**Background**

We rent small pick-and-place cells to factories. Each cell needs a two-jaw air gripper whose fingers move parallel. Units work in swarf, dust and oil mist, get a new set of jaws at nearly every hire, and come back to our own bench for service with hand tools. We need 2,000 a year.

**Goals**

- Grip at 0.5 MPa, measured 20 mm beyond the front of the gripper, not counting its fingers: 31 N per finger closing, 36 N opening. Customers hold parts from outside and from inside.
- Payload 0.32 kg.
- Each finger travels at least 3 mm, both in step.
- 120 cycles a minute.
- Closing speed adjustable on the gripper, and it must stay set.
- Factory cost no more than €75.

**Constraints**

- At most 75 mm long with fingers, 50 mm wide and 130 g. Grippers stand side by side at 26 mm pitch.
- Filtered air, 0.1 to 0.6 MPa, from the cell's 5/2 valve. The cell holds pressure during a stop.
- Rear mount: 17 H9 centring recess, 1.5 mm deep; two M4, 8 mm deep, on the diagonal of a 22 x 15 mm rectangle; 3 mm dowels 12 mm either side of centre.
- Broad-face mount: M4, 24 mm apart, 24.5 mm from the rear.
- One narrow side: two M5 air ports, 13 mm apart, 18 mm from the rear. Opposite side: two M4, 14 mm apart, 16 mm from the rear.
- Our jaws use two M3 screws per finger, 7 mm apart, the first 4 mm from the fingertip. Their seating faces are 14.6 mm apart when closed.
- It must take our 4 mm round position switches.

---

**What the grip asks of the air**

The hard numbers are 31 N closing and 36 N opening, 20 mm beyond the front. The payload follows from them: with friction of 0.2 at the jaws, two fingers at 31 N hold 2 x 0.2 x 31 = 12.4 N, four times the weight of 0.32 kg. Customers grip both ways and the cell holds pressure in a stop, so I use a double-acting cylinder without a spring. A spring would take force from one direction.

The 17 mm centring recess sits where the cylinder has to open, so the piston must pass through it. That rules out a 20 mm bore. A 12 mm bore with a 6 mm rod pulls only 42 N at 0.5 MPa. A 16 mm bore gives 101 N push and 86 N pull, and I allow 8 N for the seals. I take 16.

**Turning the piston's stroke sideways**

Two bell-crank levers would do it, but they add two levers and two pivot pins, with holes through the broad faces where the next gripper stands. I prefer one arrowhead cam on the piston rod. Each of its two slanted rails runs in a T-slot in a finger, pushing it open with one face and pulling it shut with the other. One piece then keeps both fingers in step.

The rail angle settles the grip. With friction of 0.12, a rail at 35° to the bore turns half the piston's net pull, 39 N, into 39 x cot(35° + 6.8°) = 43.6 N at the finger. At 40° the same sum gives 36.6 N, and guide friction then takes it below 31. At 35° the piston moves 4.5 mm and each finger 4.5 x tan 35° = 3.15 mm. A flatter rail would grip harder but needs more stroke and a longer body.

**A guide that fits in 50 mm**

Ball rails run easily, but a common 7 mm rail has carriages about 22 mm long. Two of them and 6.3 mm of travel need over 50 mm, and they cost more than the rest of the mechanism can bear. I use a plain T-slot across the front of the body, 14 mm wide and 5 mm deep with a 10 mm mouth, and let the fingers slide in it on grease.

Foot length matters because the grip acts about 32 mm ahead of the cam. Each foot is 18.1 mm long. Two feet and their travel come to 42.5 mm, which sets the head at 43 mm. Closing near the shut position, 32 N at that lever plus the 39 N axial pull load the foot's ends with about 67 and 28 N. Friction of 0.12 on those takes 11 N, leaving 32 N. Opening comes to about 37 N by the same sum, after 2 N for the dust cover.

**Fingers and cam**

The fingers are stainless 304, because jaws are changed at every hire and aluminium threads 5 mm deep would soon strip. The post is 5 x 8 mm. At 0.6 MPa and a friction of only 0.08 the opening grip is 54 N, and 54 x 26.5 mm over 33 mm³ is 43 MPa at its root, where 304 yields at about 205 MPa. Both fingers are the same piece turned over, milled from bar with ground guide faces.

The cam is C45, its rod turned and its head milled, then hardened, ground and hard chromed, so that it doesn't gall against stainless steel. Each rail is 1.5 mm thick, with a 3.2 mm groove behind it for the finger's 1.6 mm hooks and the grinding wheel. Rod and cam are one piece, and the rod runs directly in the body without a bush.

**Body, bore and air paths**

Switches must sense a magnet on the piston through the wall, which rules out ordinary steel. Non-magnetic stainless steel would put the body alone over the 130 g limit, so it is aluminium, 6061-T6. Die casting would need a tool that 2,000 a year hardly repays, and pores would threaten thin walls between air passages. I saw slices from a T-shaped extrusion, mill them from six sides and hard anodise them as the running surface for feet and rod. The body is 23.6 mm thick.

From the rear, the recess narrows through a 15° cone to 16.5 mm and through a second to the 16 mm bore. The piston seal is 16.5 mm across when free, so it passes the air hole in the wider part without being squeezed over its edge. The cap sits behind a standard 17 mm retaining ring. At 0.6 MPa it pushes on the ring with 0.6 x 214 mm² = 128 N.

The lower port feeds the rod side through a 1 mm orifice and shuts the fingers. The upper port reaches the rear of the piston through a 1.8 mm duct and a needle valve. While the fingers close, the piston's exhaust leaves past that needle, which sets the speed; it restricts the opening supply too. A lock nut holds the setting, and a shoulder in the valve's housing stops the needle from being unscrewed out under pressure. Even fully open, the needle stays behind the outline of the wider head. A 2 mm ball, pressed in and staked, plugs the duct at the rear face.

The piston and cap are turned aluminium, hard anodised. An M3 bolt of hardened stainless 420 holds the piston on the rod. The valve pieces are turned brass, nickel plated. Seals, O-rings, magnet, ring and ball are bought. There is no wiring in the gripper; the switches slide into two grooves in one broad face.

**Keeping swarf out**

A greased plain guide needs a cover. A chloroprene bellows snaps into a groove behind the head and grips each finger with a collar. Wipers on the fingers alone would leave the ends of the slot open. Its folds have 0.8 mm walls and are 5.3 mm deep overall, so that they bend easily over 3.15 mm.

**Putting it together, and taking it apart**

The ball goes in first, then the rod seal from the rear. A finger slides in from each end of the guide and waits 8 mm out. The cam is pushed in from the front, rod first; its rails enter the flared slots and draw the fingers in. Piston, bolt, cap and ring follow from the rear, then the needle valve, and the cover last. For service both ports are vented first, with the release buttons on their check valves, and the cover pulls off by hand. Ring pliers take out the retaining ring. Air in the upper port would push out the cap, but even 0.1 MPa puts 21 N behind it and could shoot it into someone's face, so the cap has a blind M3 thread for a screw that pulls it out. The thread is 2.5 mm deep, in a 5.5 mm boss left in the cap's hollow, because the end wall is only 1.2 mm thick and would hold just two turns. A 2.5 mm key then frees the piston, and the cam comes out forwards.

**Check against the brief**

- **Grip:** 32 N closing and 37 N opening by calculation, to be tested. Each margin is only 1 N. With friction of 0.15 the grip drops to about 29 and 33 N and misses both ways, so the slides depend on lithium grease with MoS2, renewed at service. If it tests short, the rail must be flatter and the stroke longer, within the 7.7 mm of length left.
- **Payload:** to be tested with the grip; 31 N holds 0.32 kg with a factor of four.
- **Travel:** to be tested. It is 3.15 mm by the sizes, but the guide's 0.06 mm of play, tilted over the foot, costs about 0.11 mm at the grip point. That leaves 3.04 mm, a margin that tolerances can use up, so they must be summed before release, and the stroke lengthened if need be. The closed gap is 14.6 mm, set by the finger bases meeting.
- **Cycles:** to be tested. At an estimated 40 mm/s a stroke takes 0.11 s, and 120 cycles a minute allow 0.25 s.
- **Speed setting:** adjustable and locked; whether it holds through a hire is to be tested.
- **Air:** 0.1 MPa pulls with 17 N against 8 N for the seals, so it should move; to be tested.
- **Swarf, dust and oil mist:** not shown; the cover needs a run in all three.
- **Size:** met, 67.3 x 45 x 23.6 mm, within 75 x 50 mm, which leaves 2.4 mm between neighbours.
- **Mass:** met, 118 g by the sizes, 12 g under the limit. The two check valves are not in it, as they sit on the cell's arm.
- **Mounts, ports, jaws and switches:** met, to the sizes given; that the switches sense the magnet is to be tested.
- **Cost:** not costed; every piece must be priced against the €75 before release, and the check valves come on top, as parts of the cell. The plain guide, single cam, identical fingers, bar-turned small pieces and bought seals serve it.

Three weak spots remain. Only 0.4 mm of metal separates the lower port from a switch groove, so the port can go no deeper and every body needs a leak test. The rod's plain guide is only 4.4 mm long, though the finger slots also steady the cam; its wear is to be measured, and the guide lengthened if that is too great. And without air the gripper lets go, so it relies on the cell holding pressure. A burst hose would still drop the part, perhaps on a hand, so each air line needs a pilot-operated check valve with a release button, on the cell's arm, where only a short end of hose stays unprotected. It must still open at 0.1 MPa, and is to be tested with the hose ahead of it pulled off at 0.1 and 0.6 MPa. These valves aren't in the model, and the buyer hasn't yet agreed to fit them. The manual must forbid running the gripper without them, and the release waits for that answer and the test.

design.py (build123d, millimetres) builds the pieces and their assembly, and ends with product, the parts list, where each made piece names the folder of its shop programs. Its other words: bodies: what moves as one, the first standing still; joins: how the copies of a body hold; joints: a tree, each at 0 in the pose drawn; after: joints that move first; holds_by: the pair that keeps a setting, or hand, or load; flexible: thin and springy; stops: copies that meet at the end of a range; loops: pins that close a linkage; order: each copy with the way it comes from, and how far; show: about six seconds of the product at work; set: formed after fitting; comes_out: pulls right out; along: threaded on before the wire is fixed; bends: pressed aside as the other moves; yearly: how many are made in a year; spec: the ratings, loads, sizes and flows of such a product; aside: pushed off its place meanwhile; drives: what moves each axis; tools: tool points with their payload.

FILE: design.py
"""Wedge-cam parallel air gripper, 16 mm bore, double acting, stainless fingers."""
from math import cos, radians, sin, tan

from build123d import *


# Threads: diameter, pitch, core drill
M3, M4, M5 = (3, 0.5, 2.5), (4, 0.7, 3.3), (5, 0.8, 4.2)
M4_FINE, M2_5_FINE = (4, 0.5, 3.5), (2.5, 0.35, 2.15)
DRILL_POINT = 140
SINK = 0.25  # countersink at the mouth of a thread
TAP_LEAD = 1.5  # pitches: a form E bottoming tap goes this far past the full thread
BREAK = 0.3  # chamfer on outside edges

# Coats
ANODISE = 0.025  # hard anodising, of which half grows outward
COAT = ANODISE + 0.01
CHROME = 0.01  # hard chrome on the cam

# Motion
WEDGE = 35  # angle of the cam's rails to the bore, flat enough for the rated grip with ordinary grease
STROKE = 4.5
TRAVEL = STROKE * tan(radians(WEDGE))  # of each finger: the rated 3, and 0.15 for play and tolerances
GAP = 14.6  # between the closed fingers
LENGTH = 67.3
PUSH, PULL, GRIP_OPENING, GRIP_CLOSING = 101, 86, 36, 31  # newtons at 5 bar: the air's on the piston, and each finger's rating
SEAL_DRAG = 8  # newtons, piston and rod seal together

# Body: x runs from the rear face along the bore, the ports face -y
THICK, STEM_W, HEAD_W = 23.6, 30.6, 43
SHOULDER_X, SHOULDER_R, FLANGE_X, FRONT_X = 33, 0.5, 34.5, 46.3
HEAD_T, HEAD_R = 21.6, 0.5  # under the cover
BEAD_GROOVE, BEAD_FLOOR_W, BEAD_FLOOR_T, BEAD_FLOOR_R = 2, 38, 18, 2
BORE = 16
BORE_X = 25
RECESS_D, RECESS_X = 17, 3.4  # centring recess 17 H9
CAP_SEAT_D, CAP_SEAT_X = 16.5, 7.8  # as wide as the free piston seal, which so passes the needle's hole unsqueezed
BORE_LEAD = 15  # degrees: the cones from recess to cap seat and on to the bore
RING_GROOVE_D, RING_GROOVE_W, RING_X = 17.8, 1.15, 1.5  # JIS B 2804, bore 17
ROD_HOLE, GLAND_LIP_D, GLAND_D, GLAND_X, GLAND_W = 6, 7.4, 9, 26, 2.5  # rod guide and groove of the rod seal
GLAND_LEAD = 0.5  # 30 degree lead-in for the rod seal
POCKET_X, POCKET_W = 33.2, 24  # room for the cam
POCKET_T, POCKET_R = 8, 3.2
GUIDE_X, GUIDE_DEPTH, GUIDE_RELIEF, GUIDE_LEAD = 38.3, 5, 0.5, 0.5
GUIDE_W, GUIDE_NECK = 14, 10  # widths of the T-slot
REAR_TAPS, REAR_THREAD, REAR_DRILL = [(11, 7.5), (-11, -7.5)], 8, 10.5  # M4 mounting pattern 22 x 15
PIN_Y, PIN_D, PIN_DEPTH, PIN_SLOT = 12, 3, 3, 4  # hole and slot for 3 mm dowels
CROSS_X, CROSS_PITCH, CROSS_D, CROSS_THREAD = 24.5, 24, 3.4, 8  # M4 from both sides, or M3 through
SIDE_X, SIDE_PITCH, SIDE_THREAD, SIDE_DRILL = 16, 14, 4, 6.1  # M4 mounting threads opposite the ports
SWITCH_PITCH, SWITCH_D, SWITCH_MOUTH, SWITCH_SUNK, SWITCH_LEN = 13.6, 4.1, 3, 2.3, 32  # 4 mm round-groove switches slide in with 0.1 of play
PORT_X, PORT_Z, PORT_THREAD, PORT_DRILL = 18, 6.5, 3.8, 6.2  # M5 x 0.8 air fittings, which enter 3 to 3.5 past their gaskets
ORIFICE_D, SEAT_D, ORIFICE_DEPTH = 1, 1.2, 11.6
DUCT_Y, DUCT_D, DUCT_LEN = -10.3, 1.8, 17  # from the opening port to the needle
BALL_D, BALL_X, SPOT_D, SPOT_DEPTH = 2, 1.3, 4, 0.3
BALL_SEAT_D, BALL_SEAT = BALL_D - 0.05, 1.75  # the step at its end stops the ball
STAKE_LIP_D, STAKE_LIP, STAKE_RING, STAKE_DEPTH = 1.6, 0.4, (2.2, 3.2), 0.3  # a ring punch closes the lip over the ball
VALVE_X, VALVE_THREAD, VALVE_DEPTH = 7, 5, 6.6
VALVE_GLAND_D, VALVE_GLAND, VALVE_LEAD = 4.1, 0.9, 0.1  # leaves the housing's hexagon a seat all round

# Cam: x runs from the end of its rod
ROD_PLAY = 0.05  # once rod and hole are coated
ROD_D, ROD_LEN, ROD_LEAD = ROD_HOLE - ROD_PLAY - 2 * CHROME, 16.4, 0.5
ROD_NECK_D, ROD_NECK = 5, 1
ROD_THREAD, ROD_DRILL = 4.5, 7
CAM_LEN, CAM_TIP_W, CAM_W, CAM_LEAD = 8, 10.4, 19.4, 0.4
CAM_T, CAM_WEB, TRACK_R = 7, 2.5, 0.5  # thickness, what is left between the grooves, and their root radius
RAIL = 1.5  # thickness of a rail, which is ground on both faces
TRACK = 3.2

# Finger: x runs from the back of its base, y from the face that meets the other finger
GUIDE_PLAY, WEDGE_PLAY = 0.06, 0.12  # in lithium grease with MoS2; the air takes up the wedge's play at every grip
BASE_LEN, BASE_H = 18.1, 7.5
FOOT_W, FOOT_H, NECK_W = GUIDE_W - GUIDE_PLAY, GUIDE_DEPTH - GUIDE_PLAY, GUIDE_NECK - 0.2
HOOK, HOOK_GAP, SLOT_W = 1.6, CAM_WEB + 2 * TRACK_R, CAM_T + 0.4  # T-slot for the cam's rail
SLOT_LEAD, SLOT_FLARE = 1.2, 15  # length and angle of the lead-in at its front
POST_T, POST_W, POST_BREAK = 5, 8, 0.4
JAW_FIRST, JAW_PITCH = 4, 7  # M3 threads for the user's jaws

# Piston: z runs from its rear face
PISTON_LEN, PISTON_D, PISTON_RIM_D = 12, BORE - 0.1, 15
SEAL_Z, SEAL_GROOVE_W, SEAL_GROOVE_D = 0.9, 2.1, 11.2
MAGNET_Z, MAGNET_W, MAGNET_BORE = 3.7, 3.2, 10
RIM_Z, STEP_D, STEP_Z, HUB_D = 7.8, 12.8, 8.8, 12
HOLLOW_D, PISTON_HOLLOW = 9.5, 3
BOLT_SEAT_D, BOLT_SEAT_Z, BOLT_HOLE, SOCKET_Z = 5.8, 7, 3.4, 9

# Piston bolt: z runs from the face under its head
BOLT_HEAD_D, BOLT_HEAD, BOLT_LEN, BOLT_RELIEF = BOLT_SEAT_D - 0.1, 3, 6, 1.5
BOLT_GROOVE_D, BOLT_GROOVE_Z, BOLT_GROOVE_W = 4.2, 0.7, 1.4
KEY, KEY_DEPTH, KEY_DRILL = 2.5, 1.5, 1.8

# Cap: z runs from its outer face
CAP_D, CAP_LEN, CAP_HOLLOW = RECESS_D - 0.1, 4.7, 3.5
CAP_BOSS_D, CAP_THREAD, CAP_DRILL = 5.5, 2.5, 3.5  # blind M3 for a screw that pulls the cap out
CAP_FLANGE = 0.8  # short enough that the cap, pushed home on its cone, clears the retaining ring's groove
CAP_LAND_D, CAP_LAND_Z = CAP_SEAT_D - 0.1, 4.2
CAP_GROOVE_D, CAP_GROOVE_Z, CAP_GROOVE_W = 14, 1.8, 1.9

# Needle valve: z runs into the body from the port face
HOUSING_AF, HOUSING_HEX, HOUSING_NECK_D, HOUSING_LEN = 4.5, 1.6, 3.3, 5
HOUSING_THREAD = (1, HOUSING_LEN)  # ends on the duct's centre line and leaves half of the duct open
HOUSING_BORE, HOUSING_BORE_Z = 2.6, 1.4  # the end of this bore keeps the needle from coming out
NUT_AF, NUT_T = 4, 1.4
NEEDLE_END, NEEDLE_END_D, NEEDLE_SLOT, NEEDLE_SLOT_DEPTH = -5.2, 2, 0.5, 0.9
NEEDLE_THREAD, NEEDLE_COLLAR, NEEDLE_GROOVE = (-4, 1.2), (2.3, 4.3), (2.9, 3.7)
NEEDLE_COLLAR_D, NEEDLE_D, NEEDLE_TIP_D, NEEDLE_CONE = HOUSING_BORE - 0.05, 1.6, 0.8, 15
NEEDLE_SET = 1.25  # turns off its seat
NEEDLE_SEAT = VALVE_DEPTH - NEEDLE_SET * M2_5_FINE[1]
NEEDLE_TAPER = tuple(NEEDLE_SEAT + (SEAT_D - d) / 2 / tan(radians(NEEDLE_CONE)) for d in (NEEDLE_D, NEEDLE_TIP_D))
NEEDLE_CLOCK, HOUSING_CLOCK, NUT_CLOCK = 60, 15, -10
LEAD = 0.15  # chamfer on the small turned pieces

# Dust cover, 40 Shore A: x as for the body
COVER_W, COVER_R, COVER_X, COVER_HEEL_R = 45, 1.5, 52.3, 1.4
COVER_NOSE_W, COVER_NOSE_T, COVER_NOSE_R = 44, 20.8, 1
# The skirt blends into the nose through these sections, each as (x, width, height, corner radius)
COVER_NOSE = ((44.8, COVER_W, THICK, COVER_R), (FRONT_X, 44.9, 23.4, COVER_R), (48.5, 44.6, 22.6, 1.3), (COVER_X, COVER_NOSE_W, COVER_NOSE_T, COVER_NOSE_R))
BEAD_W, BEAD_T = 39.2, 19
SKIRT_GRIP = 0.3  # the skirt is stretched over the head
FOLD = 0.8
FOLD_X, FOLD_R = 47, 0.7
COLLAR_X, COLLAR_GRIP = FOLD_X + 2, 0.5
# Folds, each as (y from, y to, height) at its foot and at the front
BASIN = ((-19.1, 19.1, 16.2), (-20, 20, 17))
CENTRE_FOLD = ((-1.9, 1.9, 14.4), (-1.5, 1.5, 13.6))
FINGER_FOLD = ((2.9, 18.1, 14.4), (3.3, 16.9, 13.6))
COLLAR_DISH = ((5.6, 14.2, 9.2), (5.3, 14.8, 9.6))

# Bought parts
RING_T, RING_BACK, RING_TAPER, RING_CLOCK = 1, 2, 0.5, 8
LUG_R, LUG_D, LUG_HOLE, LUG_ANGLE = 7.1, 3.2, 1.7, 26
SEAL_D, SEAL_W, SEAL_WAIST = 16.5, 1.6, 0.15  # low-friction piston seal, at its free size
CUP_W, CUP_HEEL, CUP_LIP, CUP_FLARE = 2.1, 0.9, 0.5, 0.15  # rod seal
MAGNET_SLIT, MAGNET_PLAY = 0.3, 0.2
CAP_ORING, BOLT_ORING, HOUSING_ORING, NEEDLE_ORING = (14, 1.5), (4, 1), (3.2, 0.5), (1.5, 0.6)  # bore and cord

# Places with the fingers closed
AXIS_Z = THICK / 2
PISTON_X = BORE_X - PISTON_LEN - STROKE
CAM_X = PISTON_X + SOCKET_Z
FINGER_X = GUIDE_X + GUIDE_PLAY / 2
FINGER_LEN = LENGTH - FINGER_X
CAP_X = RING_X + RING_T
RAIL_Y = CAM_TIP_W / 2 + (CAM_X + ROD_LEN + CAM_LEN - FINGER_X) * tan(radians(WEDGE))  # a rail's outer face at the back of the finger


def point_height(d):
    return d / 2 / tan(radians(DRILL_POINT / 2))


def half_section(*corners):
    """The outline of a turned piece, as (diameter, z)."""
    with BuildSketch(Plane.XZ) as section:
        Polygon(*[(d / 2, z) for d, z in corners], align=None)
    return section.sketch


def drilled(d, depth):
    """A drilled hole along -z, with its point."""
    with BuildPart() as hole:
        revolve(half_section((0, 0), (d, 0), (d, -depth), (0, -depth - point_height(d))), Axis.Z)
    return hole.part


def tap_depth(thread, full):
    """How deep the tap's tip goes for a full thread of that length."""
    return full + TAP_LEAD * thread[1]


def tapped(thread, full, depth):
    """A countersunk blind thread along -z, with its run-out."""
    d, _, core = thread
    length = tap_depth(thread, full)
    with BuildPart() as hole:
        revolve(half_section((0, 0), (d + 2 * SINK, 0), (d, -SINK), (d, -length), (core, -length), (core, -depth), (0, -depth - point_height(core))), Axis.Z)
    return hole.part


def bored(d, depth, lead=BREAK):
    """A flat-bottomed bore along -z, with a lead-in."""
    with BuildPart() as hole:
        revolve(half_section((0, 0), (d + 2 * lead, 0), (d, -lead), (d, -depth), (0, -depth)), Axis.Z)
    return hole.part


def rear(y, z):
    return Plane((0, y, z), z_dir=(-1, 0, 0))


def side(x, z, way):
    return Plane((x, way * STEM_W / 2, z), z_dir=(0, way, 0))


def body_outline(stock=0):
    """Corners of the T, anticlockwise from the rear of the port face."""
    half = [(-stock, STEM_W / 2 + stock), (SHOULDER_X - stock, STEM_W / 2 + stock), (SHOULDER_X - stock, HEAD_W / 2 + stock), (FRONT_X + stock, HEAD_W / 2 + stock)]
    return [(x, -y) for x, y in half] + half[::-1]


def lead_cone(wide, narrow, start):
    """Both ends of a lead-in for the seals, as (diameter, place along the bore)."""
    return [(wide, start), (narrow, start + (wide - narrow) / 2 / tan(radians(BORE_LEAD)))]


def bore_cones():
    return lead_cone(RECESS_D, CAP_SEAT_D, RECESS_X), lead_cone(CAP_SEAT_D, BORE, CAP_SEAT_X)


def body_blank():
    """The body before the ball is staked."""
    with BuildPart() as body:
        # Stem and flange
        with BuildSketch() as plan:
            Polygon(*[(min(x, FLANGE_X), y) for x, y in body_outline()], align=None)
            fillet([v for v in plan.vertices() if abs(v.X - SHOULDER_X) < 0.01 and abs(v.Y) < HEAD_W / 2 - 1], SHOULDER_R)
            chamfer([v for v in plan.vertices() if v.X < 0.01 or abs(v.X - SHOULDER_X) < 0.01 and abs(v.Y) > HEAD_W / 2 - 1], BREAK)
        extrude(amount=THICK / 2, both=True)
        chamfer([e for e in body.edges() if abs(e.center().Z) > THICK / 2 - 0.01 and e.center().X < FLANGE_X - 0.01], BREAK)
        # Groove for the cover's bead, and the head
        with BuildSketch(Plane.YZ.offset(FLANGE_X)):
            RectangleRounded(BEAD_FLOOR_W, BEAD_FLOOR_T, BEAD_FLOOR_R)
        extrude(amount=BEAD_GROOVE)
        with BuildSketch(Plane.YZ.offset(FLANGE_X + BEAD_GROOVE)):
            RectangleRounded(HEAD_W, HEAD_T, HEAD_R)
        extrude(amount=FRONT_X - FLANGE_X - BEAD_GROOVE)
        chamfer(body.edges().group_by(Axis.X)[-1], BREAK)
        # T-slot that guides the fingers
        neck, wide, lip = GUIDE_NECK / 2, GUIDE_W / 2, GUIDE_X + GUIDE_DEPTH
        guide = [(GUIDE_X - GUIDE_RELIEF, neck), (GUIDE_X, neck), (GUIDE_X, wide), (lip, wide), (lip, neck), (FRONT_X - GUIDE_LEAD, neck), (FRONT_X, neck + GUIDE_LEAD)]
        with BuildSketch(Plane.XZ):
            Polygon(*[(x, -z) for x, z in guide], *guide[::-1], align=None)
        extrude(amount=HEAD_W, both=True, mode=Mode.SUBTRACT)
        # Lead-in at each of its ends
        for way in (1, -1):
            with BuildSketch(Plane((GUIDE_X + GUIDE_DEPTH / 2, way * HEAD_W / 2, 0), x_dir=(1, 0, 0), z_dir=(0, -way, 0))):
                RectangleRounded(GUIDE_DEPTH + 2 * GUIDE_LEAD, GUIDE_W + 2 * GUIDE_LEAD, 2 * GUIDE_LEAD)
            extrude(amount=GUIDE_LEAD + BREAK, taper=45, mode=Mode.SUBTRACT)
        # Cam pocket
        with BuildSketch(Plane.YZ.offset(POCKET_X)):
            RectangleRounded(POCKET_W, POCKET_T, POCKET_R)
        extrude(amount=GUIDE_X - POCKET_X, mode=Mode.SUBTRACT)
        # Recess, ring groove, cap seat, bore, rod seal groove and rod hole
        to_seat, to_bore = bore_cones()
        cylinder = half_section(
            (0, 0), (RECESS_D + 2 * SINK, 0), (RECESS_D, SINK), (RECESS_D, RING_X), (RING_GROOVE_D, RING_X), (RING_GROOVE_D, RING_X + RING_GROOVE_W),
            (RECESS_D, RING_X + RING_GROOVE_W), *to_seat, *to_bore, (BORE, BORE_X), (GLAND_LIP_D + 2 * GLAND_LEAD * tan(radians(30)), BORE_X),
            (GLAND_LIP_D, BORE_X + GLAND_LEAD), (GLAND_LIP_D, GLAND_X), (GLAND_D, GLAND_X), (GLAND_D, GLAND_X + GLAND_W), (ROD_HOLE, GLAND_X + GLAND_W),
            (ROD_HOLE, POCKET_X - BREAK), (ROD_HOLE + 2 * BREAK, POCKET_X), (0, POCKET_X))
        revolve(cylinder.rotate(Axis.Y, 90), Axis.X, mode=Mode.SUBTRACT)
        # Rear face: mounting threads, dowel hole and slot
        with Locations(*[rear(y, z) for y, z in REAR_TAPS]):
            add(tapped(M4, REAR_THREAD, REAR_DRILL), mode=Mode.SUBTRACT)
        with BuildSketch(Plane.YZ):
            with Locations((-PIN_Y, 0)):
                Circle(PIN_D / 2)
            with Locations((PIN_Y, 0)):
                SlotOverall(PIN_SLOT, PIN_D)
        extrude(amount=PIN_DEPTH, mode=Mode.SUBTRACT)
        # Switch grooves; their blind ends are a drill's point
        with Locations(*[rear(way * SWITCH_PITCH / 2, SWITCH_SUNK - THICK / 2) for way in (1, -1)]):
            add(drilled(SWITCH_D, SWITCH_LEN - SWITCH_MOUTH / 2), mode=Mode.SUBTRACT)
        with BuildSketch(Plane.XY.offset(-THICK / 2)):
            with GridLocations(0, SWITCH_PITCH, 1, 2):
                SlotOverall(2 * SWITCH_LEN, SWITCH_MOUTH)
        extrude(amount=SWITCH_SUNK, mode=Mode.SUBTRACT)
        # Cross holes and side threads
        with Locations(*[Plane((CROSS_X, y * CROSS_PITCH / 2, z * THICK / 2), z_dir=(0, 0, z)) for y in (1, -1) for z in (1, -1)]):
            add(tapped((*M4[:2], CROSS_D), CROSS_THREAD, THICK / 2), mode=Mode.SUBTRACT)
        with Locations(*[side(SIDE_X, way * SIDE_PITCH / 2, 1) for way in (1, -1)]):
            add(tapped(M4, SIDE_THREAD, SIDE_DRILL), mode=Mode.SUBTRACT)
        # Ports: the lower one shuts the fingers through an orifice to the rod side
        with Locations(*[side(PORT_X, way * PORT_Z, -1) for way in (1, -1)]):
            add(tapped(M5, PORT_THREAD, PORT_DRILL), mode=Mode.SUBTRACT)
        with Locations(side(PORT_X, -PORT_Z, -1)):
            add(drilled(ORIFICE_D, ORIFICE_DEPTH), mode=Mode.SUBTRACT)
        # The upper one opens them through the duct and the needle's seat
        with Locations(rear(DUCT_Y, PORT_Z)):
            add(drilled(DUCT_D, DUCT_LEN), mode=Mode.SUBTRACT)
            Hole(SPOT_D / 2, SPOT_DEPTH)
            Hole(BALL_SEAT_D / 2, BALL_SEAT)
        with Locations(side(VALVE_X, PORT_Z, -1)):
            add(bored(VALVE_GLAND_D, VALVE_GLAND, VALVE_LEAD), mode=Mode.SUBTRACT)
            Hole(M4_FINE[0] / 2, tap_depth(M4_FINE, VALVE_THREAD))
            Hole(M4_FINE[2] / 2, VALVE_DEPTH)
            add(drilled(SEAT_D, ORIFICE_DEPTH), mode=Mode.SUBTRACT)
    return body.part


def make_body():
    duct = Axis((0, DUCT_Y, PORT_Z), (1, 0, 0))
    mouth = Plane((SPOT_DEPTH, DUCT_Y, PORT_Z), z_dir=duct.direction)
    lip = half_section((STAKE_LIP_D, 0), (BALL_SEAT_D, 0), (BALL_SEAT_D, 2 * STAKE_LIP), (STAKE_LIP_D, STAKE_LIP))
    imprint = half_section((STAKE_RING[0], 0), (STAKE_RING[1], 0), (sum(STAKE_RING) / 2, STAKE_DEPTH))
    with BuildPart() as body:
        add(body_blank())
        # Staking over the ball
        revolve(mouth * lip, duct)
        revolve(mouth * imprint, duct, mode=Mode.SUBTRACT)
    return body.part


def cam_outline():
    """Corners of the arrowhead, anticlockwise."""
    tip = ROD_LEN + CAM_LEN
    half = [(ROD_LEN, CAM_W / 2), (tip - (CAM_W - CAM_TIP_W) / 2 / tan(radians(WEDGE)), CAM_W / 2), (tip, CAM_TIP_W / 2)]
    return [(x, -y) for x, y in half] + half[::-1]


def rod_outline(d=ROD_D):
    return [(d - 2 * ROD_LEAD * tan(radians(30)), 0), (d, ROD_LEAD), (d, ROD_LEN - ROD_NECK), (ROD_NECK_D, ROD_LEN - ROD_NECK), (ROD_NECK_D, ROD_LEN)]


def make_cam():
    with BuildPart() as cam:
        with BuildSketch():
            Polygon(*cam_outline(), align=None)
        extrude(amount=CAM_T / 2, both=True)
        # Lead-in for the fingers' slots
        chamfer(cam.edges().filter_by(Plane.XY), CAM_LEAD)
        # A groove behind each rail, in both faces
        for way in (1, -1):
            along = (cos(radians(WEDGE)), -way * sin(radians(WEDGE)), 0)
            with BuildSketch(Plane((ROD_LEN + CAM_LEN, way * CAM_TIP_W / 2, 0), x_dir=(0, 0, way), z_dir=along)):
                with Locations((0, RAIL + TRACK / 2)):
                    with GridLocations(CAM_WEB + CAM_T, 0, 2, 1):
                        RectangleRounded(CAM_T, TRACK, TRACK_R)
            extrude(amount=1.5 * CAM_LEN, both=True, mode=Mode.SUBTRACT)
        # Piston rod, with a run-out for the grinding wheel
        revolve(half_section((0, 0), *rod_outline(), (0, ROD_LEN)).rotate(Axis.Y, 90), Axis.X)
        with Locations(rear(0, 0)):
            add(tapped(M3, ROD_THREAD, ROD_DRILL), mode=Mode.SUBTRACT)
    return cam.part


def wedge_plane():
    """On a finger: the outer face of the cam's rail; x runs along the rail, z points at the cam."""
    return Plane((0, RAIL_Y, 0), x_dir=(cos(radians(WEDGE)), -sin(radians(WEDGE)), 0), z_dir=(-sin(radians(WEDGE)), -cos(radians(WEDGE)), 0))


def jaw_holes():
    return [FINGER_LEN - JAW_FIRST - k * JAW_PITCH for k in range(2)]


def slot_flank(width):
    """On the wedge plane: one flank of a finger's slot, from behind its back to the flared front."""
    front = BASE_H / cos(radians(WEDGE)) + RAIL * tan(radians(WEDGE))
    return [(-2, width / 2), (front - SLOT_LEAD, width / 2), (front + SLOT_LEAD, width / 2 + 2 * SLOT_LEAD * tan(radians(SLOT_FLARE)))]


def make_finger():
    with BuildPart() as finger:
        # T-shaped base, with lead-ins for the guide
        with BuildSketch(Plane.YZ) as foot:
            Rectangle(BASE_LEN, FOOT_W, align=(Align.MIN, Align.CENTER))
            chamfer(foot.vertices(), BREAK)
        extrude(amount=FOOT_H)
        chamfer(finger.edges().group_by(Axis.X)[0], BREAK)
        with BuildSketch(Plane.YZ.offset(FOOT_H)):
            Rectangle(BASE_LEN, NECK_W, align=(Align.MIN, Align.CENTER))
        extrude(amount=BASE_H - FOOT_H)
        # Post, with the threads for a jaw
        with BuildSketch(Plane.YZ.offset(BASE_H)):
            with Locations((GAP / 2 + POST_T / 2, 0)):
                Rectangle(POST_T, POST_W)
        extrude(amount=FINGER_LEN - BASE_H)
        chamfer(finger.edges().group_by(Axis.X)[-1], POST_BREAK)
        with Locations(*[Plane((x, GAP / 2 + (1 + way) * POST_T / 2, 0), z_dir=(0, way, 0)) for x in jaw_holes() for way in (1, -1)]):
            add(bored(M3[0], POST_T, SINK), mode=Mode.SUBTRACT)
        # Slanted T-slot for the cam's rail, and room for its head between two cheeks that bear in the guide over the whole base
        hooks = RAIL + WEDGE_PLAY
        for width, start, height in ((SLOT_W, 0, hooks), (HOOK_GAP, hooks, HOOK), (SLOT_W, hooks + HOOK, BASE_H)):
            with BuildSketch(wedge_plane().offset(start)):
                Polygon(*[(x, -y) for x, y in slot_flank(width)], *slot_flank(width)[::-1], align=None)
            extrude(amount=height, mode=Mode.SUBTRACT)
    return finger.part


def piston_outline():
    """From the hub's face back to the rear face, without the grooves."""
    return [(HUB_D - 2 * BREAK, PISTON_LEN), (HUB_D, PISTON_LEN - BREAK), (HUB_D, STEP_Z + (STEP_D - HUB_D) / 2), (STEP_D, STEP_Z), (STEP_D, RIM_Z),
            (PISTON_RIM_D - 2 * BREAK, RIM_Z), (PISTON_RIM_D, RIM_Z - BREAK), (PISTON_RIM_D, MAGNET_Z), (PISTON_D, MAGNET_Z), (PISTON_D, SEAL_Z + SEAL_GROOVE_W),
            (PISTON_RIM_D, SEAL_Z + SEAL_GROOVE_W), (PISTON_RIM_D, BREAK), (PISTON_RIM_D - 2 * BREAK, 0)]


def groove(d, z, width):
    """The section of an outside groove down to d."""
    return half_section((d, z), (2 * RECESS_D, z), (2 * RECESS_D, z + width), (d, z + width))


def make_piston():
    with BuildPart() as piston:
        revolve(half_section((0, PISTON_LEN), *piston_outline(), (0, 0)), Axis.Z)
        revolve(groove(SEAL_GROOVE_D, SEAL_Z, SEAL_GROOVE_W), Axis.Z, mode=Mode.SUBTRACT)
        revolve(groove(MAGNET_BORE, MAGNET_Z, MAGNET_W), Axis.Z, mode=Mode.SUBTRACT)
        # Hollow, seat of the bolt's head, and socket for the rod
        with Locations(Plane((0, 0, 0), z_dir=(0, 0, -1))):
            add(bored(HOLLOW_D, PISTON_HOLLOW), mode=Mode.SUBTRACT)
        with Locations(Plane((0, 0, PISTON_HOLLOW), z_dir=(0, 0, -1))):
            add(bored(BOLT_SEAT_D, BOLT_SEAT_Z - PISTON_HOLLOW), mode=Mode.SUBTRACT)
        with Locations((0, 0, PISTON_LEN)):
            add(bored(ROD_HOLE, PISTON_LEN - SOCKET_Z), mode=Mode.SUBTRACT)
            Hole(BOLT_HOLE / 2)
    return piston.part


def bolt_outline():
    """From the tip to the top of the head, without the grooves."""
    return [(M3[0] - 2 * BREAK, -BOLT_LEN), (M3[0], BREAK - BOLT_LEN), (M3[0], 0), (BOLT_HEAD_D - 2 * LEAD, 0), (BOLT_HEAD_D, LEAD), (BOLT_HEAD_D, BOLT_HEAD - LEAD), (BOLT_HEAD_D - 2 * LEAD, BOLT_HEAD)]


def thread_root(thread):
    return round(thread[0] - 1.3 * thread[1], 2)


def make_piston_bolt():
    with BuildPart() as bolt:
        revolve(half_section((0, -BOLT_LEN), *bolt_outline(), (0, BOLT_HEAD)), Axis.Z)
        revolve(groove(thread_root(M3), -BOLT_RELIEF, BOLT_RELIEF), Axis.Z, mode=Mode.SUBTRACT)
        revolve(groove(BOLT_GROOVE_D, BOLT_GROOVE_Z, BOLT_GROOVE_W), Axis.Z, mode=Mode.SUBTRACT)
        # Socket for a 2.5 mm hexagon key
        with Locations((0, 0, BOLT_HEAD)):
            add(drilled(KEY, KEY_DRILL), mode=Mode.SUBTRACT)
        with BuildSketch(Plane.XY.offset(BOLT_HEAD)):
            RegularPolygon(KEY / 2, 6, major_radius=False)
        extrude(amount=-KEY_DEPTH, mode=Mode.SUBTRACT)
    return bolt.part


def cap_outline():
    """From the nose back to the outer face, without the groove; the cone stops on that of the body."""
    return [(PISTON_RIM_D - 2 * LEAD, CAP_LEN), (PISTON_RIM_D, CAP_LEN - LEAD), (PISTON_RIM_D, CAP_LAND_Z), (CAP_LAND_D - 2 * LEAD, CAP_LAND_Z), (CAP_LAND_D, CAP_LAND_Z - LEAD),
            *lead_cone(CAP_D, CAP_LAND_D, CAP_FLANGE)[::-1], (CAP_D, LEAD), (CAP_D - 2 * LEAD, 0)]


def make_cap():
    with BuildPart() as cap:
        revolve(half_section((0, CAP_LEN), *cap_outline(), (0, 0)), Axis.Z)
        revolve(groove(CAP_GROOVE_D, CAP_GROOVE_Z, CAP_GROOVE_W), Axis.Z, mode=Mode.SUBTRACT)
        with Locations((0, 0, CAP_LEN)):
            add(bored(HOLLOW_D, CAP_HOLLOW), mode=Mode.SUBTRACT)
        # Boss in the hollow, with the thread for pulling the cap out
        floor = CAP_LEN - CAP_HOLLOW
        revolve(half_section((0, floor), (CAP_BOSS_D, floor), (CAP_BOSS_D, CAP_LEN - LEAD), (CAP_BOSS_D - 2 * LEAD, CAP_LEN), (0, CAP_LEN)), Axis.Z)
        with Locations(Plane((0, 0, 0), z_dir=(0, 0, -1))):
            add(tapped(M3, CAP_THREAD, CAP_DRILL), mode=Mode.SUBTRACT)
    return cap.part


def corner_cone(af):
    """Diameter and depth of the 30 degree chamfer that takes off a hexagon's corners."""
    d = af / cos(radians(30)) + 0.1
    return d, (d - af) / 2 * tan(radians(30))


def housing_outline():
    """From the nose to the face under the hexagon."""
    start, end = HOUSING_THREAD
    step = (M4_FINE[0] - HOUSING_NECK_D) / 2
    return [(HOUSING_NECK_D, end), (M4_FINE[0], end - step), (M4_FINE[0], start), (HOUSING_NECK_D, start), (HOUSING_NECK_D, 0)]


def make_needle_housing():
    d, depth = corner_cone(HOUSING_AF)
    with BuildPart() as housing:
        with BuildSketch():
            RegularPolygon(HOUSING_AF / 2, 6, major_radius=False)
        extrude(amount=-HOUSING_HEX)
        revolve(half_section((0, 0), (d, 0), (d, depth - HOUSING_HEX), (HOUSING_AF, -HOUSING_HEX), (0, -HOUSING_HEX)), Axis.Z, mode=Mode.INTERSECT)
        revolve(half_section((0, HOUSING_LEN), *housing_outline(), (0, 0)), Axis.Z)
        # Sealing bore and the needle's thread
        with Locations((0, 0, HOUSING_LEN)):
            add(bored(HOUSING_BORE, HOUSING_LEN - HOUSING_BORE_Z, LEAD), mode=Mode.SUBTRACT)
            Hole(M2_5_FINE[0] / 2)
    return housing.part


def needle_outline():
    """From the slotted end to the tip."""
    start, end = NEEDLE_THREAD
    step = (M2_5_FINE[0] - NEEDLE_END_D) / 2
    return [(NEEDLE_END_D - 2 * LEAD, NEEDLE_END), (NEEDLE_END_D, NEEDLE_END + LEAD), (NEEDLE_END_D, start), (M2_5_FINE[0], start + step), (M2_5_FINE[0], end), (NEEDLE_END_D, end),
            (NEEDLE_END_D, NEEDLE_COLLAR[0]), (NEEDLE_COLLAR_D, NEEDLE_COLLAR[0]), (NEEDLE_COLLAR_D, NEEDLE_COLLAR[1]), (NEEDLE_D, NEEDLE_COLLAR[1]),
            (NEEDLE_D, NEEDLE_TAPER[0]), (NEEDLE_TIP_D, NEEDLE_TAPER[1])]


def make_needle():
    with BuildPart() as needle:
        revolve(half_section((0, NEEDLE_END), *needle_outline(), (0, NEEDLE_TAPER[1])), Axis.Z)
        revolve(groove(NEEDLE_D, NEEDLE_GROOVE[0], NEEDLE_GROOVE[1] - NEEDLE_GROOVE[0]), Axis.Z, mode=Mode.SUBTRACT)
        # Screwdriver slot
        with BuildSketch(Plane.XY.offset(NEEDLE_END)):
            Rectangle(2 * NEEDLE_END_D, NEEDLE_SLOT)
        extrude(amount=NEEDLE_SLOT_DEPTH, mode=Mode.SUBTRACT)
    return needle.part


def make_lock_nut():
    d, depth = corner_cone(NUT_AF)
    with BuildPart() as nut:
        with BuildSketch():
            RegularPolygon(NUT_AF / 2, 6, major_radius=False)
        extrude(amount=NUT_T)
        revolve(half_section((0, 0), (NUT_AF, 0), (d, depth), (d, NUT_T - depth), (NUT_AF, NUT_T), (0, NUT_T)), Axis.Z, mode=Mode.INTERSECT)
        with Locations((0, 0, NUT_T)):
            add(bored(M2_5_FINE[0], NUT_T, LEAD), mode=Mode.SUBTRACT)
    return nut.part


def frame(x, y0, y1, height, radius):
    """A rounded rectangle across the bore at x."""
    with BuildSketch(Plane.YZ.offset(x)) as outline:
        with Locations(((y0 + y1) / 2, 0)):
            RectangleRounded(y1 - y0, height, radius)
    return outline.sketch


def fold_block(rows, x0, x1, grow=0):
    """The tapered block of one fold from x0 to x1, grown all round."""
    with BuildPart() as block:
        loft([frame(x, y0 - grow, y1 + grow, height + 2 * grow, 1 + grow) for x, (y0, y1, height) in zip((x0, x1), rows)], ruled=True)
    return block.part


def both_sides(rows):
    return rows, tuple((-y1, -y0, height) for y0, y1, height in rows)


def cover_outside():
    """The cover as a solid: skirt, blend into the leaning nose, and the folds round each finger."""
    floor = FOLD_X + FOLD
    with BuildPart() as outside:
        extrude(frame(FLANGE_X, -COVER_W / 2, COVER_W / 2, THICK, COVER_R), COVER_NOSE[0][0] - FLANGE_X)
        fillet(outside.edges().group_by(Axis.X)[0], COVER_HEEL_R)
        loft([frame(x, -width / 2, width / 2, height, radius) for x, width, height, radius in COVER_NOSE])
        add(fold_block(BASIN, floor, COVER_X), mode=Mode.SUBTRACT)
        for rows in (CENTRE_FOLD, *both_sides(FINGER_FOLD)):
            add(fold_block(rows, floor, COVER_X))
        for rows in both_sides(COLLAR_DISH):
            add(fold_block(rows, COLLAR_X, COVER_X), mode=Mode.SUBTRACT)
        fillet(outside.edges().group_by(Axis.X)[-1], FOLD_R)
    return outside.part


def cover_room():
    """The room inside the cover, with the opening in its bead and the holes in its collars."""
    crest = COVER_X - FOLD
    with BuildPart() as room:
        extrude(frame(FLANGE_X, -BEAD_W / 2, BEAD_W / 2, BEAD_T, BEAD_FLOOR_R), BEAD_GROOVE)
        seat = [frame(x, (SKIRT_GRIP - HEAD_W) / 2, (HEAD_W - SKIRT_GRIP) / 2, HEAD_T - SKIRT_GRIP, HEAD_R) for x in (FLANGE_X + BEAD_GROOVE, FRONT_X)]
        nose = frame(crest, FOLD - COVER_NOSE_W / 2, COVER_NOSE_W / 2 - FOLD, COVER_NOSE_T - 2 * FOLD, COVER_NOSE_R - FOLD)
        loft([*seat, nose], ruled=True)
        add(fold_block(BASIN, FOLD_X, crest, FOLD), mode=Mode.SUBTRACT)
        for rows in (CENTRE_FOLD, *both_sides(FINGER_FOLD)):
            add(fold_block(rows, FOLD_X, crest, -FOLD))
        for rows in both_sides(COLLAR_DISH):
            add(fold_block(rows, FOLD_X, crest, FOLD), mode=Mode.SUBTRACT)
        with BuildSketch(Plane.YZ.offset(FOLD_X)):
            with GridLocations(GAP + POST_T, 0, 2, 1):
                Rectangle(POST_T - COLLAR_GRIP, POST_W - COLLAR_GRIP)
        extrude(amount=COLLAR_X - FOLD_X)
    return room.part


def make_dust_cover():
    with BuildPart() as cover:
        add(cover_outside())
        add(cover_room(), mode=Mode.SUBTRACT)
    return cover.part


def make_retaining_ring():
    with BuildPart() as ring:
        with BuildSketch():
            Circle(RING_GROOVE_D / 2)
            with Locations((RING_TAPER, 0)):
                Circle(RING_GROOVE_D / 2 - RING_BACK + RING_TAPER, mode=Mode.SUBTRACT)
            reach = RING_GROOVE_D * cos(radians(LUG_ANGLE)), RING_GROOVE_D * sin(radians(LUG_ANGLE))
            Polygon((0, 0), (reach[0], -reach[1]), reach, align=None, mode=Mode.SUBTRACT)
            with PolarLocations(LUG_R, 2, -LUG_ANGLE, 4 * LUG_ANGLE):
                with Locations((LUG_D / 4, 0)):
                    SlotCenterToCenter(LUG_D / 2, LUG_D)
                Circle(LUG_HOLE / 2, mode=Mode.SUBTRACT)
            Circle(RING_GROOVE_D / 2, mode=Mode.INTERSECT)
        extrude(amount=RING_T)
    return ring.part


def make_piston_seal():
    middle = (SEAL_GROOVE_D + SEAL_D) / 4
    with BuildPart() as seal:
        with BuildSketch(Plane.XZ):
            with Locations((middle, 0)):
                RectangleRounded((SEAL_D - SEAL_GROOVE_D) / 2, SEAL_W, SEAL_W / 3)
                with GridLocations(0, 2 * (SEAL_W - SEAL_WAIST), 1, 2):
                    Circle(SEAL_W / 2, mode=Mode.SUBTRACT)
        revolve(axis=Axis.Z)
    return seal.part


def make_rod_seal():
    """A U-cup; its lips stand toward +z."""
    inner, outer, middle = ROD_HOLE - 2 * CUP_FLARE, GLAND_D + 2 * CUP_FLARE, (ROD_HOLE + GLAND_D) / 2
    with BuildPart() as cup:
        revolve(half_section((ROD_HOLE + CUP_FLARE, 0), (GLAND_D - CUP_FLARE, 0), (outer, CUP_W - CUP_LIP), (outer - CUP_LIP / 2, CUP_W), (outer - 2 * CUP_LIP, CUP_W), (middle + CUP_LIP, CUP_HEEL),
                             (middle - CUP_LIP, CUP_HEEL), (inner + 2 * CUP_LIP, CUP_W), (inner + CUP_LIP / 2, CUP_W), (inner, CUP_W - CUP_LIP)), Axis.Z)
    return cup.part


def make_magnet():
    with BuildPart() as magnet:
        with BuildSketch():
            Circle(PISTON_RIM_D / 2)
            Circle(MAGNET_BORE / 2, mode=Mode.SUBTRACT)
            Rectangle(PISTON_RIM_D, MAGNET_SLIT, align=(Align.MIN, Align.CENTER), mode=Mode.SUBTRACT)
        extrude(amount=MAGNET_W - MAGNET_PLAY)
    return magnet.part


def make_o_ring(bore, cord):
    with BuildPart() as ring:
        Torus((bore + cord) / 2, cord / 2)
    return ring.part


def make_ball():
    with BuildPart() as ball:
        Sphere(BALL_D / 2)
    return ball.part


def on_bore(x, turn=0, way=1):
    """A turned piece on the bore's axis, its z toward the fingers."""
    return Plane((x, 0, AXIS_Z), x_dir=(0, cos(radians(turn)), sin(radians(turn))), z_dir=(way, 0, 0)).location


def on_valve(depth, turn=0):
    """A piece of the needle valve, its z into the body."""
    return Plane((VALVE_X, depth - STEM_W / 2, AXIS_Z + PORT_Z), x_dir=(cos(radians(turn)), 0, sin(radians(turn))), z_dir=(0, 1, 0)).location


if __name__ == "__main__":
    finger = make_finger()
    assembly = Compound(children=[
        Location((0, 0, AXIS_Z)) * make_body(),  # Body-1
        Location((CAM_X, 0, AXIS_Z)) * make_cam(),  # Cam-1
        Location((FINGER_X, 0, AXIS_Z)) * finger,  # Finger-1
        Location((FINGER_X, 0, AXIS_Z), (180, 0, 0)) * finger,  # Finger-2
        Location((0, 0, AXIS_Z)) * make_dust_cover(),  # Dust cover-1
        on_bore(PISTON_X) * make_piston(),  # Piston-1
        on_bore(PISTON_X + SEAL_Z + SEAL_GROOVE_W / 2) * make_piston_seal(),  # Piston seal-1
        on_bore(PISTON_X + MAGNET_Z + MAGNET_PLAY / 2, 90) * make_magnet(),  # Magnet-1
        on_bore(PISTON_X + BOLT_SEAT_Z, way=-1) * make_piston_bolt(),  # Piston bolt-1
        on_bore(PISTON_X + BOLT_SEAT_Z - BOLT_GROOVE_Z - BOLT_GROOVE_W / 2) * make_o_ring(*BOLT_ORING),  # Bolt O-ring-1
        on_bore(GLAND_X + GLAND_W, way=-1) * make_rod_seal(),  # Rod seal-1
        on_bore(CAP_X) * make_cap(),  # Cap-1
        on_bore(CAP_X + CAP_GROOVE_Z + CAP_GROOVE_W / 2) * make_o_ring(*CAP_ORING),  # Cap O-ring-1
        on_bore(RING_X, RING_CLOCK) * make_retaining_ring(),  # Retaining ring-1
        Location((BALL_X, DUCT_Y, AXIS_Z + PORT_Z)) * make_ball(),  # Ball-1
        on_valve(0, HOUSING_CLOCK) * make_needle_housing(),  # Needle housing-1
        on_valve(VALVE_GLAND / 2) * make_o_ring(*HOUSING_ORING),  # Housing O-ring-1
        on_valve(0, NEEDLE_CLOCK) * make_needle(),  # Needle-1
        on_valve(sum(NEEDLE_GROOVE) / 2) * make_o_ring(*NEEDLE_ORING),  # Needle O-ring-1
        on_valve(-HOUSING_HEX - NUT_T, NUT_CLOCK) * make_lock_nut(),  # Lock nut-1
    ])

VALVE_AT = [VALVE_X, -STEM_W / 2, AXIS_Z + PORT_Z]
NEEDLE_OPEN = -360 * (NEEDLE_COLLAR[0] - HOUSING_BORE_Z) / M2_5_FINE[1]
GRIP_X = COVER_X + 20  # the rated grip point, on the user's jaws
product = {
    "name": "Wedge-cam parallel air gripper, 16 mm bore",
    "yearly": 2000,
    "pieces": {
        "Body": {"folder": "body", "material": "aluminium 6061-T6", "finish": "anodised aluminium", "set": True, "threads": [  # only the lip over the ball is set
            {"male": False, "d": M4_FINE[0], "pitch": M4_FINE[1], "from": [VALVE_X, VALVE_GLAND - STEM_W / 2, PORT_Z], "to": [VALVE_X, tap_depth(M4_FINE, VALVE_THREAD) - STEM_W / 2, PORT_Z]}]},
        "Cam": {"folder": "cam", "material": "steel C45", "finish": "chrome", "threads": [
            {"male": False, "d": M3[0], "pitch": M3[1], "from": [0, 0, 0], "to": [tap_depth(M3, ROD_THREAD), 0, 0]}]},
        "Finger": {"folder": "finger", "material": "stainless steel 304", "finish": "stainless steel"},
        "Dust cover": {"folder": "dust_cover", "material": "rubber CR", "finish": "dark grey rubber"},
        "Piston": {"folder": "piston", "material": "aluminium 6061-T6", "finish": "anodised aluminium"},
        "Piston bolt": {"folder": "piston_bolt", "material": "stainless steel 420", "finish": "stainless steel", "threads": [
            {"male": True, "d": M3[0], "pitch": M3[1], "from": [0, 0, -BOLT_RELIEF], "to": [0, 0, -BOLT_LEN]}]},
        "Cap": {"folder": "cap", "material": "aluminium 6061-T6", "finish": "anodised aluminium"},
        "Needle housing": {"folder": "needle_housing", "material": "brass C360", "finish": "nickel", "threads": [
            {"male": True, "d": M4_FINE[0], "pitch": M4_FINE[1], "from": [0, 0, HOUSING_THREAD[0]], "to": [0, 0, HOUSING_THREAD[1]]},
            {"male": False, "d": M2_5_FINE[0], "pitch": M2_5_FINE[1], "from": [0, 0, -HOUSING_HEX], "to": [0, 0, HOUSING_BORE_Z]}]},
        "Needle": {"folder": "needle", "material": "brass C360", "finish": "nickel", "threads": [
            {"male": True, "d": M2_5_FINE[0], "pitch": M2_5_FINE[1], "from": [0, 0, NEEDLE_THREAD[0]], "to": [0, 0, NEEDLE_THREAD[1]]}]},
        "Lock nut": {"folder": "lock_nut", "material": "brass C360", "finish": "nickel", "threads": [
            {"male": False, "d": M2_5_FINE[0], "pitch": M2_5_FINE[1], "from": [0, 0, 0], "to": [0, 0, NUT_T]}]},
        "Piston seal": {"bought": "pneumatic piston seal 16 x 11.2 x 1.6 NBR", "material": "rubber NBR", "finish": "black rubber", "grams": 0.2},
        "Rod seal": {"bought": "pneumatic U-cup rod seal 6 x 9 x 2.1 NBR", "material": "rubber NBR", "finish": "black rubber", "grams": 0.1},
        "Magnet": {"bought": "slit ferrite rubber magnet ring 15 x 10 x 3", "material": "rubber NBR", "finish": "brown rubber", "grams": 1},  # mostly ferrite by weight
        "Retaining ring": {"bought": "internal retaining ring JIS B 2804, bore 17", "material": "spring steel", "finish": "nickel", "grams": 0.6, "flexible": True},
        "Ball": {"bought": f"BALL {BALL_D}"},
        **{f"{name} O-ring": {"bought": f"ORING {bore}x{cord}", "material": "rubber NBR"}
           for name, (bore, cord) in (("Cap", CAP_ORING), ("Bolt", BOLT_ORING), ("Housing", HOUSING_ORING), ("Needle", NEEDLE_ORING))},
    },
    "bodies": {
        "frame": ["Body-1"],
        "piston": ["Piston-1", "Piston seal-1", "Magnet-1", "Piston bolt-1", "Bolt O-ring-1", "Cam-1"],
        "far finger": ["Finger-1"],
        "near finger": ["Finger-2"],
        "needle": ["Needle-1", "Needle O-ring-1"],
        "lock nut": ["Lock nut-1"],
    },
    "joins": [
        ["Ball-1", "Body-1", "press"], ["Body-1", "Ball-1", "stake"],
        ["Piston bolt-1", "Cam-1", "glue"],  # the thread carries the load at 0.9 N m; a medium thread locker only keeps it from turning
        ["Needle housing-1", "Body-1", "glue"],  # high-strength thread locker, good for 0.8 N m, keeps the housing in when the lock nut is undone
    ],
    "joints": [
        {"name": "piston", "type": "slide", "on": "frame", "moves": "piston", "at": [GLAND_X, 0, AXIS_Z], "axis": [1, 0, 0], "range": [0, STROKE]},
        {"name": "far finger", "type": "slide", "on": "frame", "moves": "far finger", "at": [GUIDE_X + GUIDE_DEPTH / 2, BASE_LEN / 2, AXIS_Z], "axis": [0, 1, 0], "range": [0, TRAVEL]},
        {"name": "near finger", "type": "slide", "on": "frame", "moves": "near finger", "at": [GUIDE_X + GUIDE_DEPTH / 2, -BASE_LEN / 2, AXIS_Z], "axis": [0, -1, 0], "range": [0, TRAVEL]},
        {"name": "needle", "type": "screw", "on": "frame", "moves": "needle", "at": VALVE_AT, "axis": [0, 1, 0], "pitch": M2_5_FINE[1],
         "range": [NEEDLE_OPEN, 360 * NEEDLE_SET], "after": {"lock nut": -540}, "holds_by": ["Lock nut-1", "Needle housing-1"]},
        {"name": "lock nut", "type": "screw", "on": "needle", "moves": "lock nut", "at": VALVE_AT, "axis": [0, 1, 0], "pitch": M2_5_FINE[1], "range": [-11 * 360, 0], "comes_out": True},
    ],
    "loops": [
        {"between": [name, "piston"], "type": "slot", "at": [FINGER_X + 2, way * (RAIL_Y - 2 * tan(radians(WEDGE)) - RAIL / 2 / cos(radians(WEDGE))), AXIS_Z], "axis": [0, 0, 1],
         "along": [cos(radians(WEDGE)), -way * sin(radians(WEDGE)), 0]} for name, way in (("far finger", 1), ("near finger", -1))],
    "stops": [
        {"joint": "piston", "at": STROKE, "between": ["Piston-1", "Body-1"]},
        {"joint": "piston", "at": 0, "between": ["Finger-1", "Finger-2"]},  # the piston then goes 0.2 further, until the rails bear on the hooks
        {"joint": "needle", "at": 360 * NEEDLE_SET, "between": ["Needle-1", "Body-1"]},
        {"joint": "needle", "at": NEEDLE_OPEN, "between": ["Needle-1", "Needle housing-1"]},
    ],
    "bends": [["Dust cover-1", "Finger-1"], ["Dust cover-1", "Finger-2"]],
    "drives": [{"joint": "piston", "by": ["Body-1", "Piston-1"], "rated": PULL - SEAL_DRAG, "peak": round(PUSH * 6 / 5) - SEAL_DRAG, "speed": 40}],  # rated: closing at 5 bar; peak: opening at 6 bar
    "tools": [{"on": "Finger-1", "at": [GRIP_X, 0, AXIS_Z], "payload_kg": 0.32}],
    "order": [
        {"put": ["Body-1"]},
        {"put": ["Ball-1"], "from": [-1, 0, 0], "travel": 5},  # pressed down to its step, then staked
        {"put": ["Rod seal-1"], "from": [-1, 0, 0], "travel": 32},  # pushed out of a tapered sleeve that stands in the groove's lead-in
        {"put": ["Finger-1"], "from": [0, 1, 0], "travel": 25},
        {"put": ["Finger-2"], "from": [0, -1, 0], "travel": 25},
        {"put": ["Cam-1"], "from": [1, 0, 0], "travel": 52, "aside": {"Finger-1": [0, CAM_W / 2, 0], "Finger-2": [0, -CAM_W / 2, 0]}},
        {"group": "piston", "steps": [
            {"put": ["Piston-1"]},
            {"put": ["Magnet-1"], "from": [1, 0, 0], "travel": 12},
            {"put": ["Piston seal-1"], "from": [-1, 0, 0], "travel": 6}]},
        {"put": ["@piston"], "from": [-1, 0, 0], "travel": 25},  # with the fingers held shut, which holds the cam
        {"group": "bolt", "steps": [{"put": ["Piston bolt-1"]}, {"put": ["Bolt O-ring-1"], "from": [-1, 0, 0], "travel": 5}]},
        {"put": ["@bolt"], "from": [-1, 0, 0], "travel": 25},
        {"group": "cap", "steps": [{"put": ["Cap-1"]}, {"put": ["Cap O-ring-1"], "from": [1, 0, 0], "travel": 6}]},
        {"put": ["@cap"], "from": [-1, 0, 0], "travel": 10},
        {"put": ["Retaining ring-1"], "from": [-1, 0, 0], "travel": 5},
        {"group": "stem", "steps": [{"put": ["Needle-1"]}, {"put": ["Needle O-ring-1"], "from": [0, 1, 0], "travel": 6}]},
        {"group": "valve", "steps": [
            {"put": ["Needle housing-1"]},
            {"put": ["Housing O-ring-1"], "from": [0, 1, 0], "travel": 7},
            {"put": ["@stem"], "from": [0, 1, 0], "travel": 12}]},
        {"put": ["@valve"], "from": [0, -1, 0], "travel": 15},  # 0.2 N m, with thread locker
        {"put": ["Lock nut-1"], "from": [0, -1, 0], "travel": 6},  # 0.1 N m
        {"put": ["Dust cover-1"], "from": [1, 0, 0], "travel": 35},
    ],
    "show": [{"move": {"piston": STROKE}, "seconds": 1.2}, {"move": {"piston": 0}, "seconds": 1.2}, {"move": {"piston": STROKE}, "seconds": 0.8},
             {"move": {"piston": 0}, "seconds": 0.8}, {"move": {"piston": STROKE}, "seconds": 1}, {"move": {"piston": 0}, "seconds": 1}],
    # Air, 0.1 to 0.6 MPa from an outside 5/2 valve; the gripper has no electrics.
    # Opening: upper port, duct, needle chamber, needle seat, rear of the piston. Closing: lower port, orifice, rod side.
    "spec": {
        "size": [LENGTH, COVER_W, THICK], "grams": 118,
        "mates": [["Body-1", "M4"], ["Body-1", "M5"], ["Finger-1", "M3"], ["Finger-2", "M3"], ["Cap-1", "M3"]],
        # Each finger gets half of what the seals leave of the piston's force. At 5 bar, 20 mm out, with friction of 0.12 in wedge
        # and guide and 2 N for the cover's folds, it grips with 37 N opening and 32 N closing or more; with 0.08, with 44 and 38 N
        "work": [{"drive": "piston", "by": "fluid", "out": name, "travel": TRAVEL, "newtons": grip, "rated": (force - SEAL_DRAG) / 2}
                 for name in ("far finger", "near finger") for grip, force in ((GRIP_OPENING, PUSH), (GRIP_CLOSING, PULL))],
        "loads": [{"in": "Body-1", "bar": 6},
                  *[{"on": copy, "newtons": grip * 6 / 5, "way": [0, way * sense, 0], "at": [GRIP_X, way * GAP / 2, AXIS_Z]}
                    for copy, way in (("Finger-1", 1), ("Finger-2", -1)) for grip, sense in ((GRIP_CLOSING, 1), (GRIP_OPENING, -1))]],
        "flows": [
            {"of": "air", "bar": 6, "in": [PORT_X, 1 - STEM_W / 2, AXIS_Z + PORT_Z], "out": [(CAP_X + CAP_LEN + PISTON_X) / 2, 0, AXIS_Z], "open": {"needle": 0}, "shut": {"needle": 360 * NEEDLE_SET}},
            {"of": "air", "bar": 6, "in": [PORT_X, 1 - STEM_W / 2, AXIS_Z - PORT_Z], "out": [BORE_X - 1, 0, AXIS_Z + BORE / 2 - 1]}],
    },
}
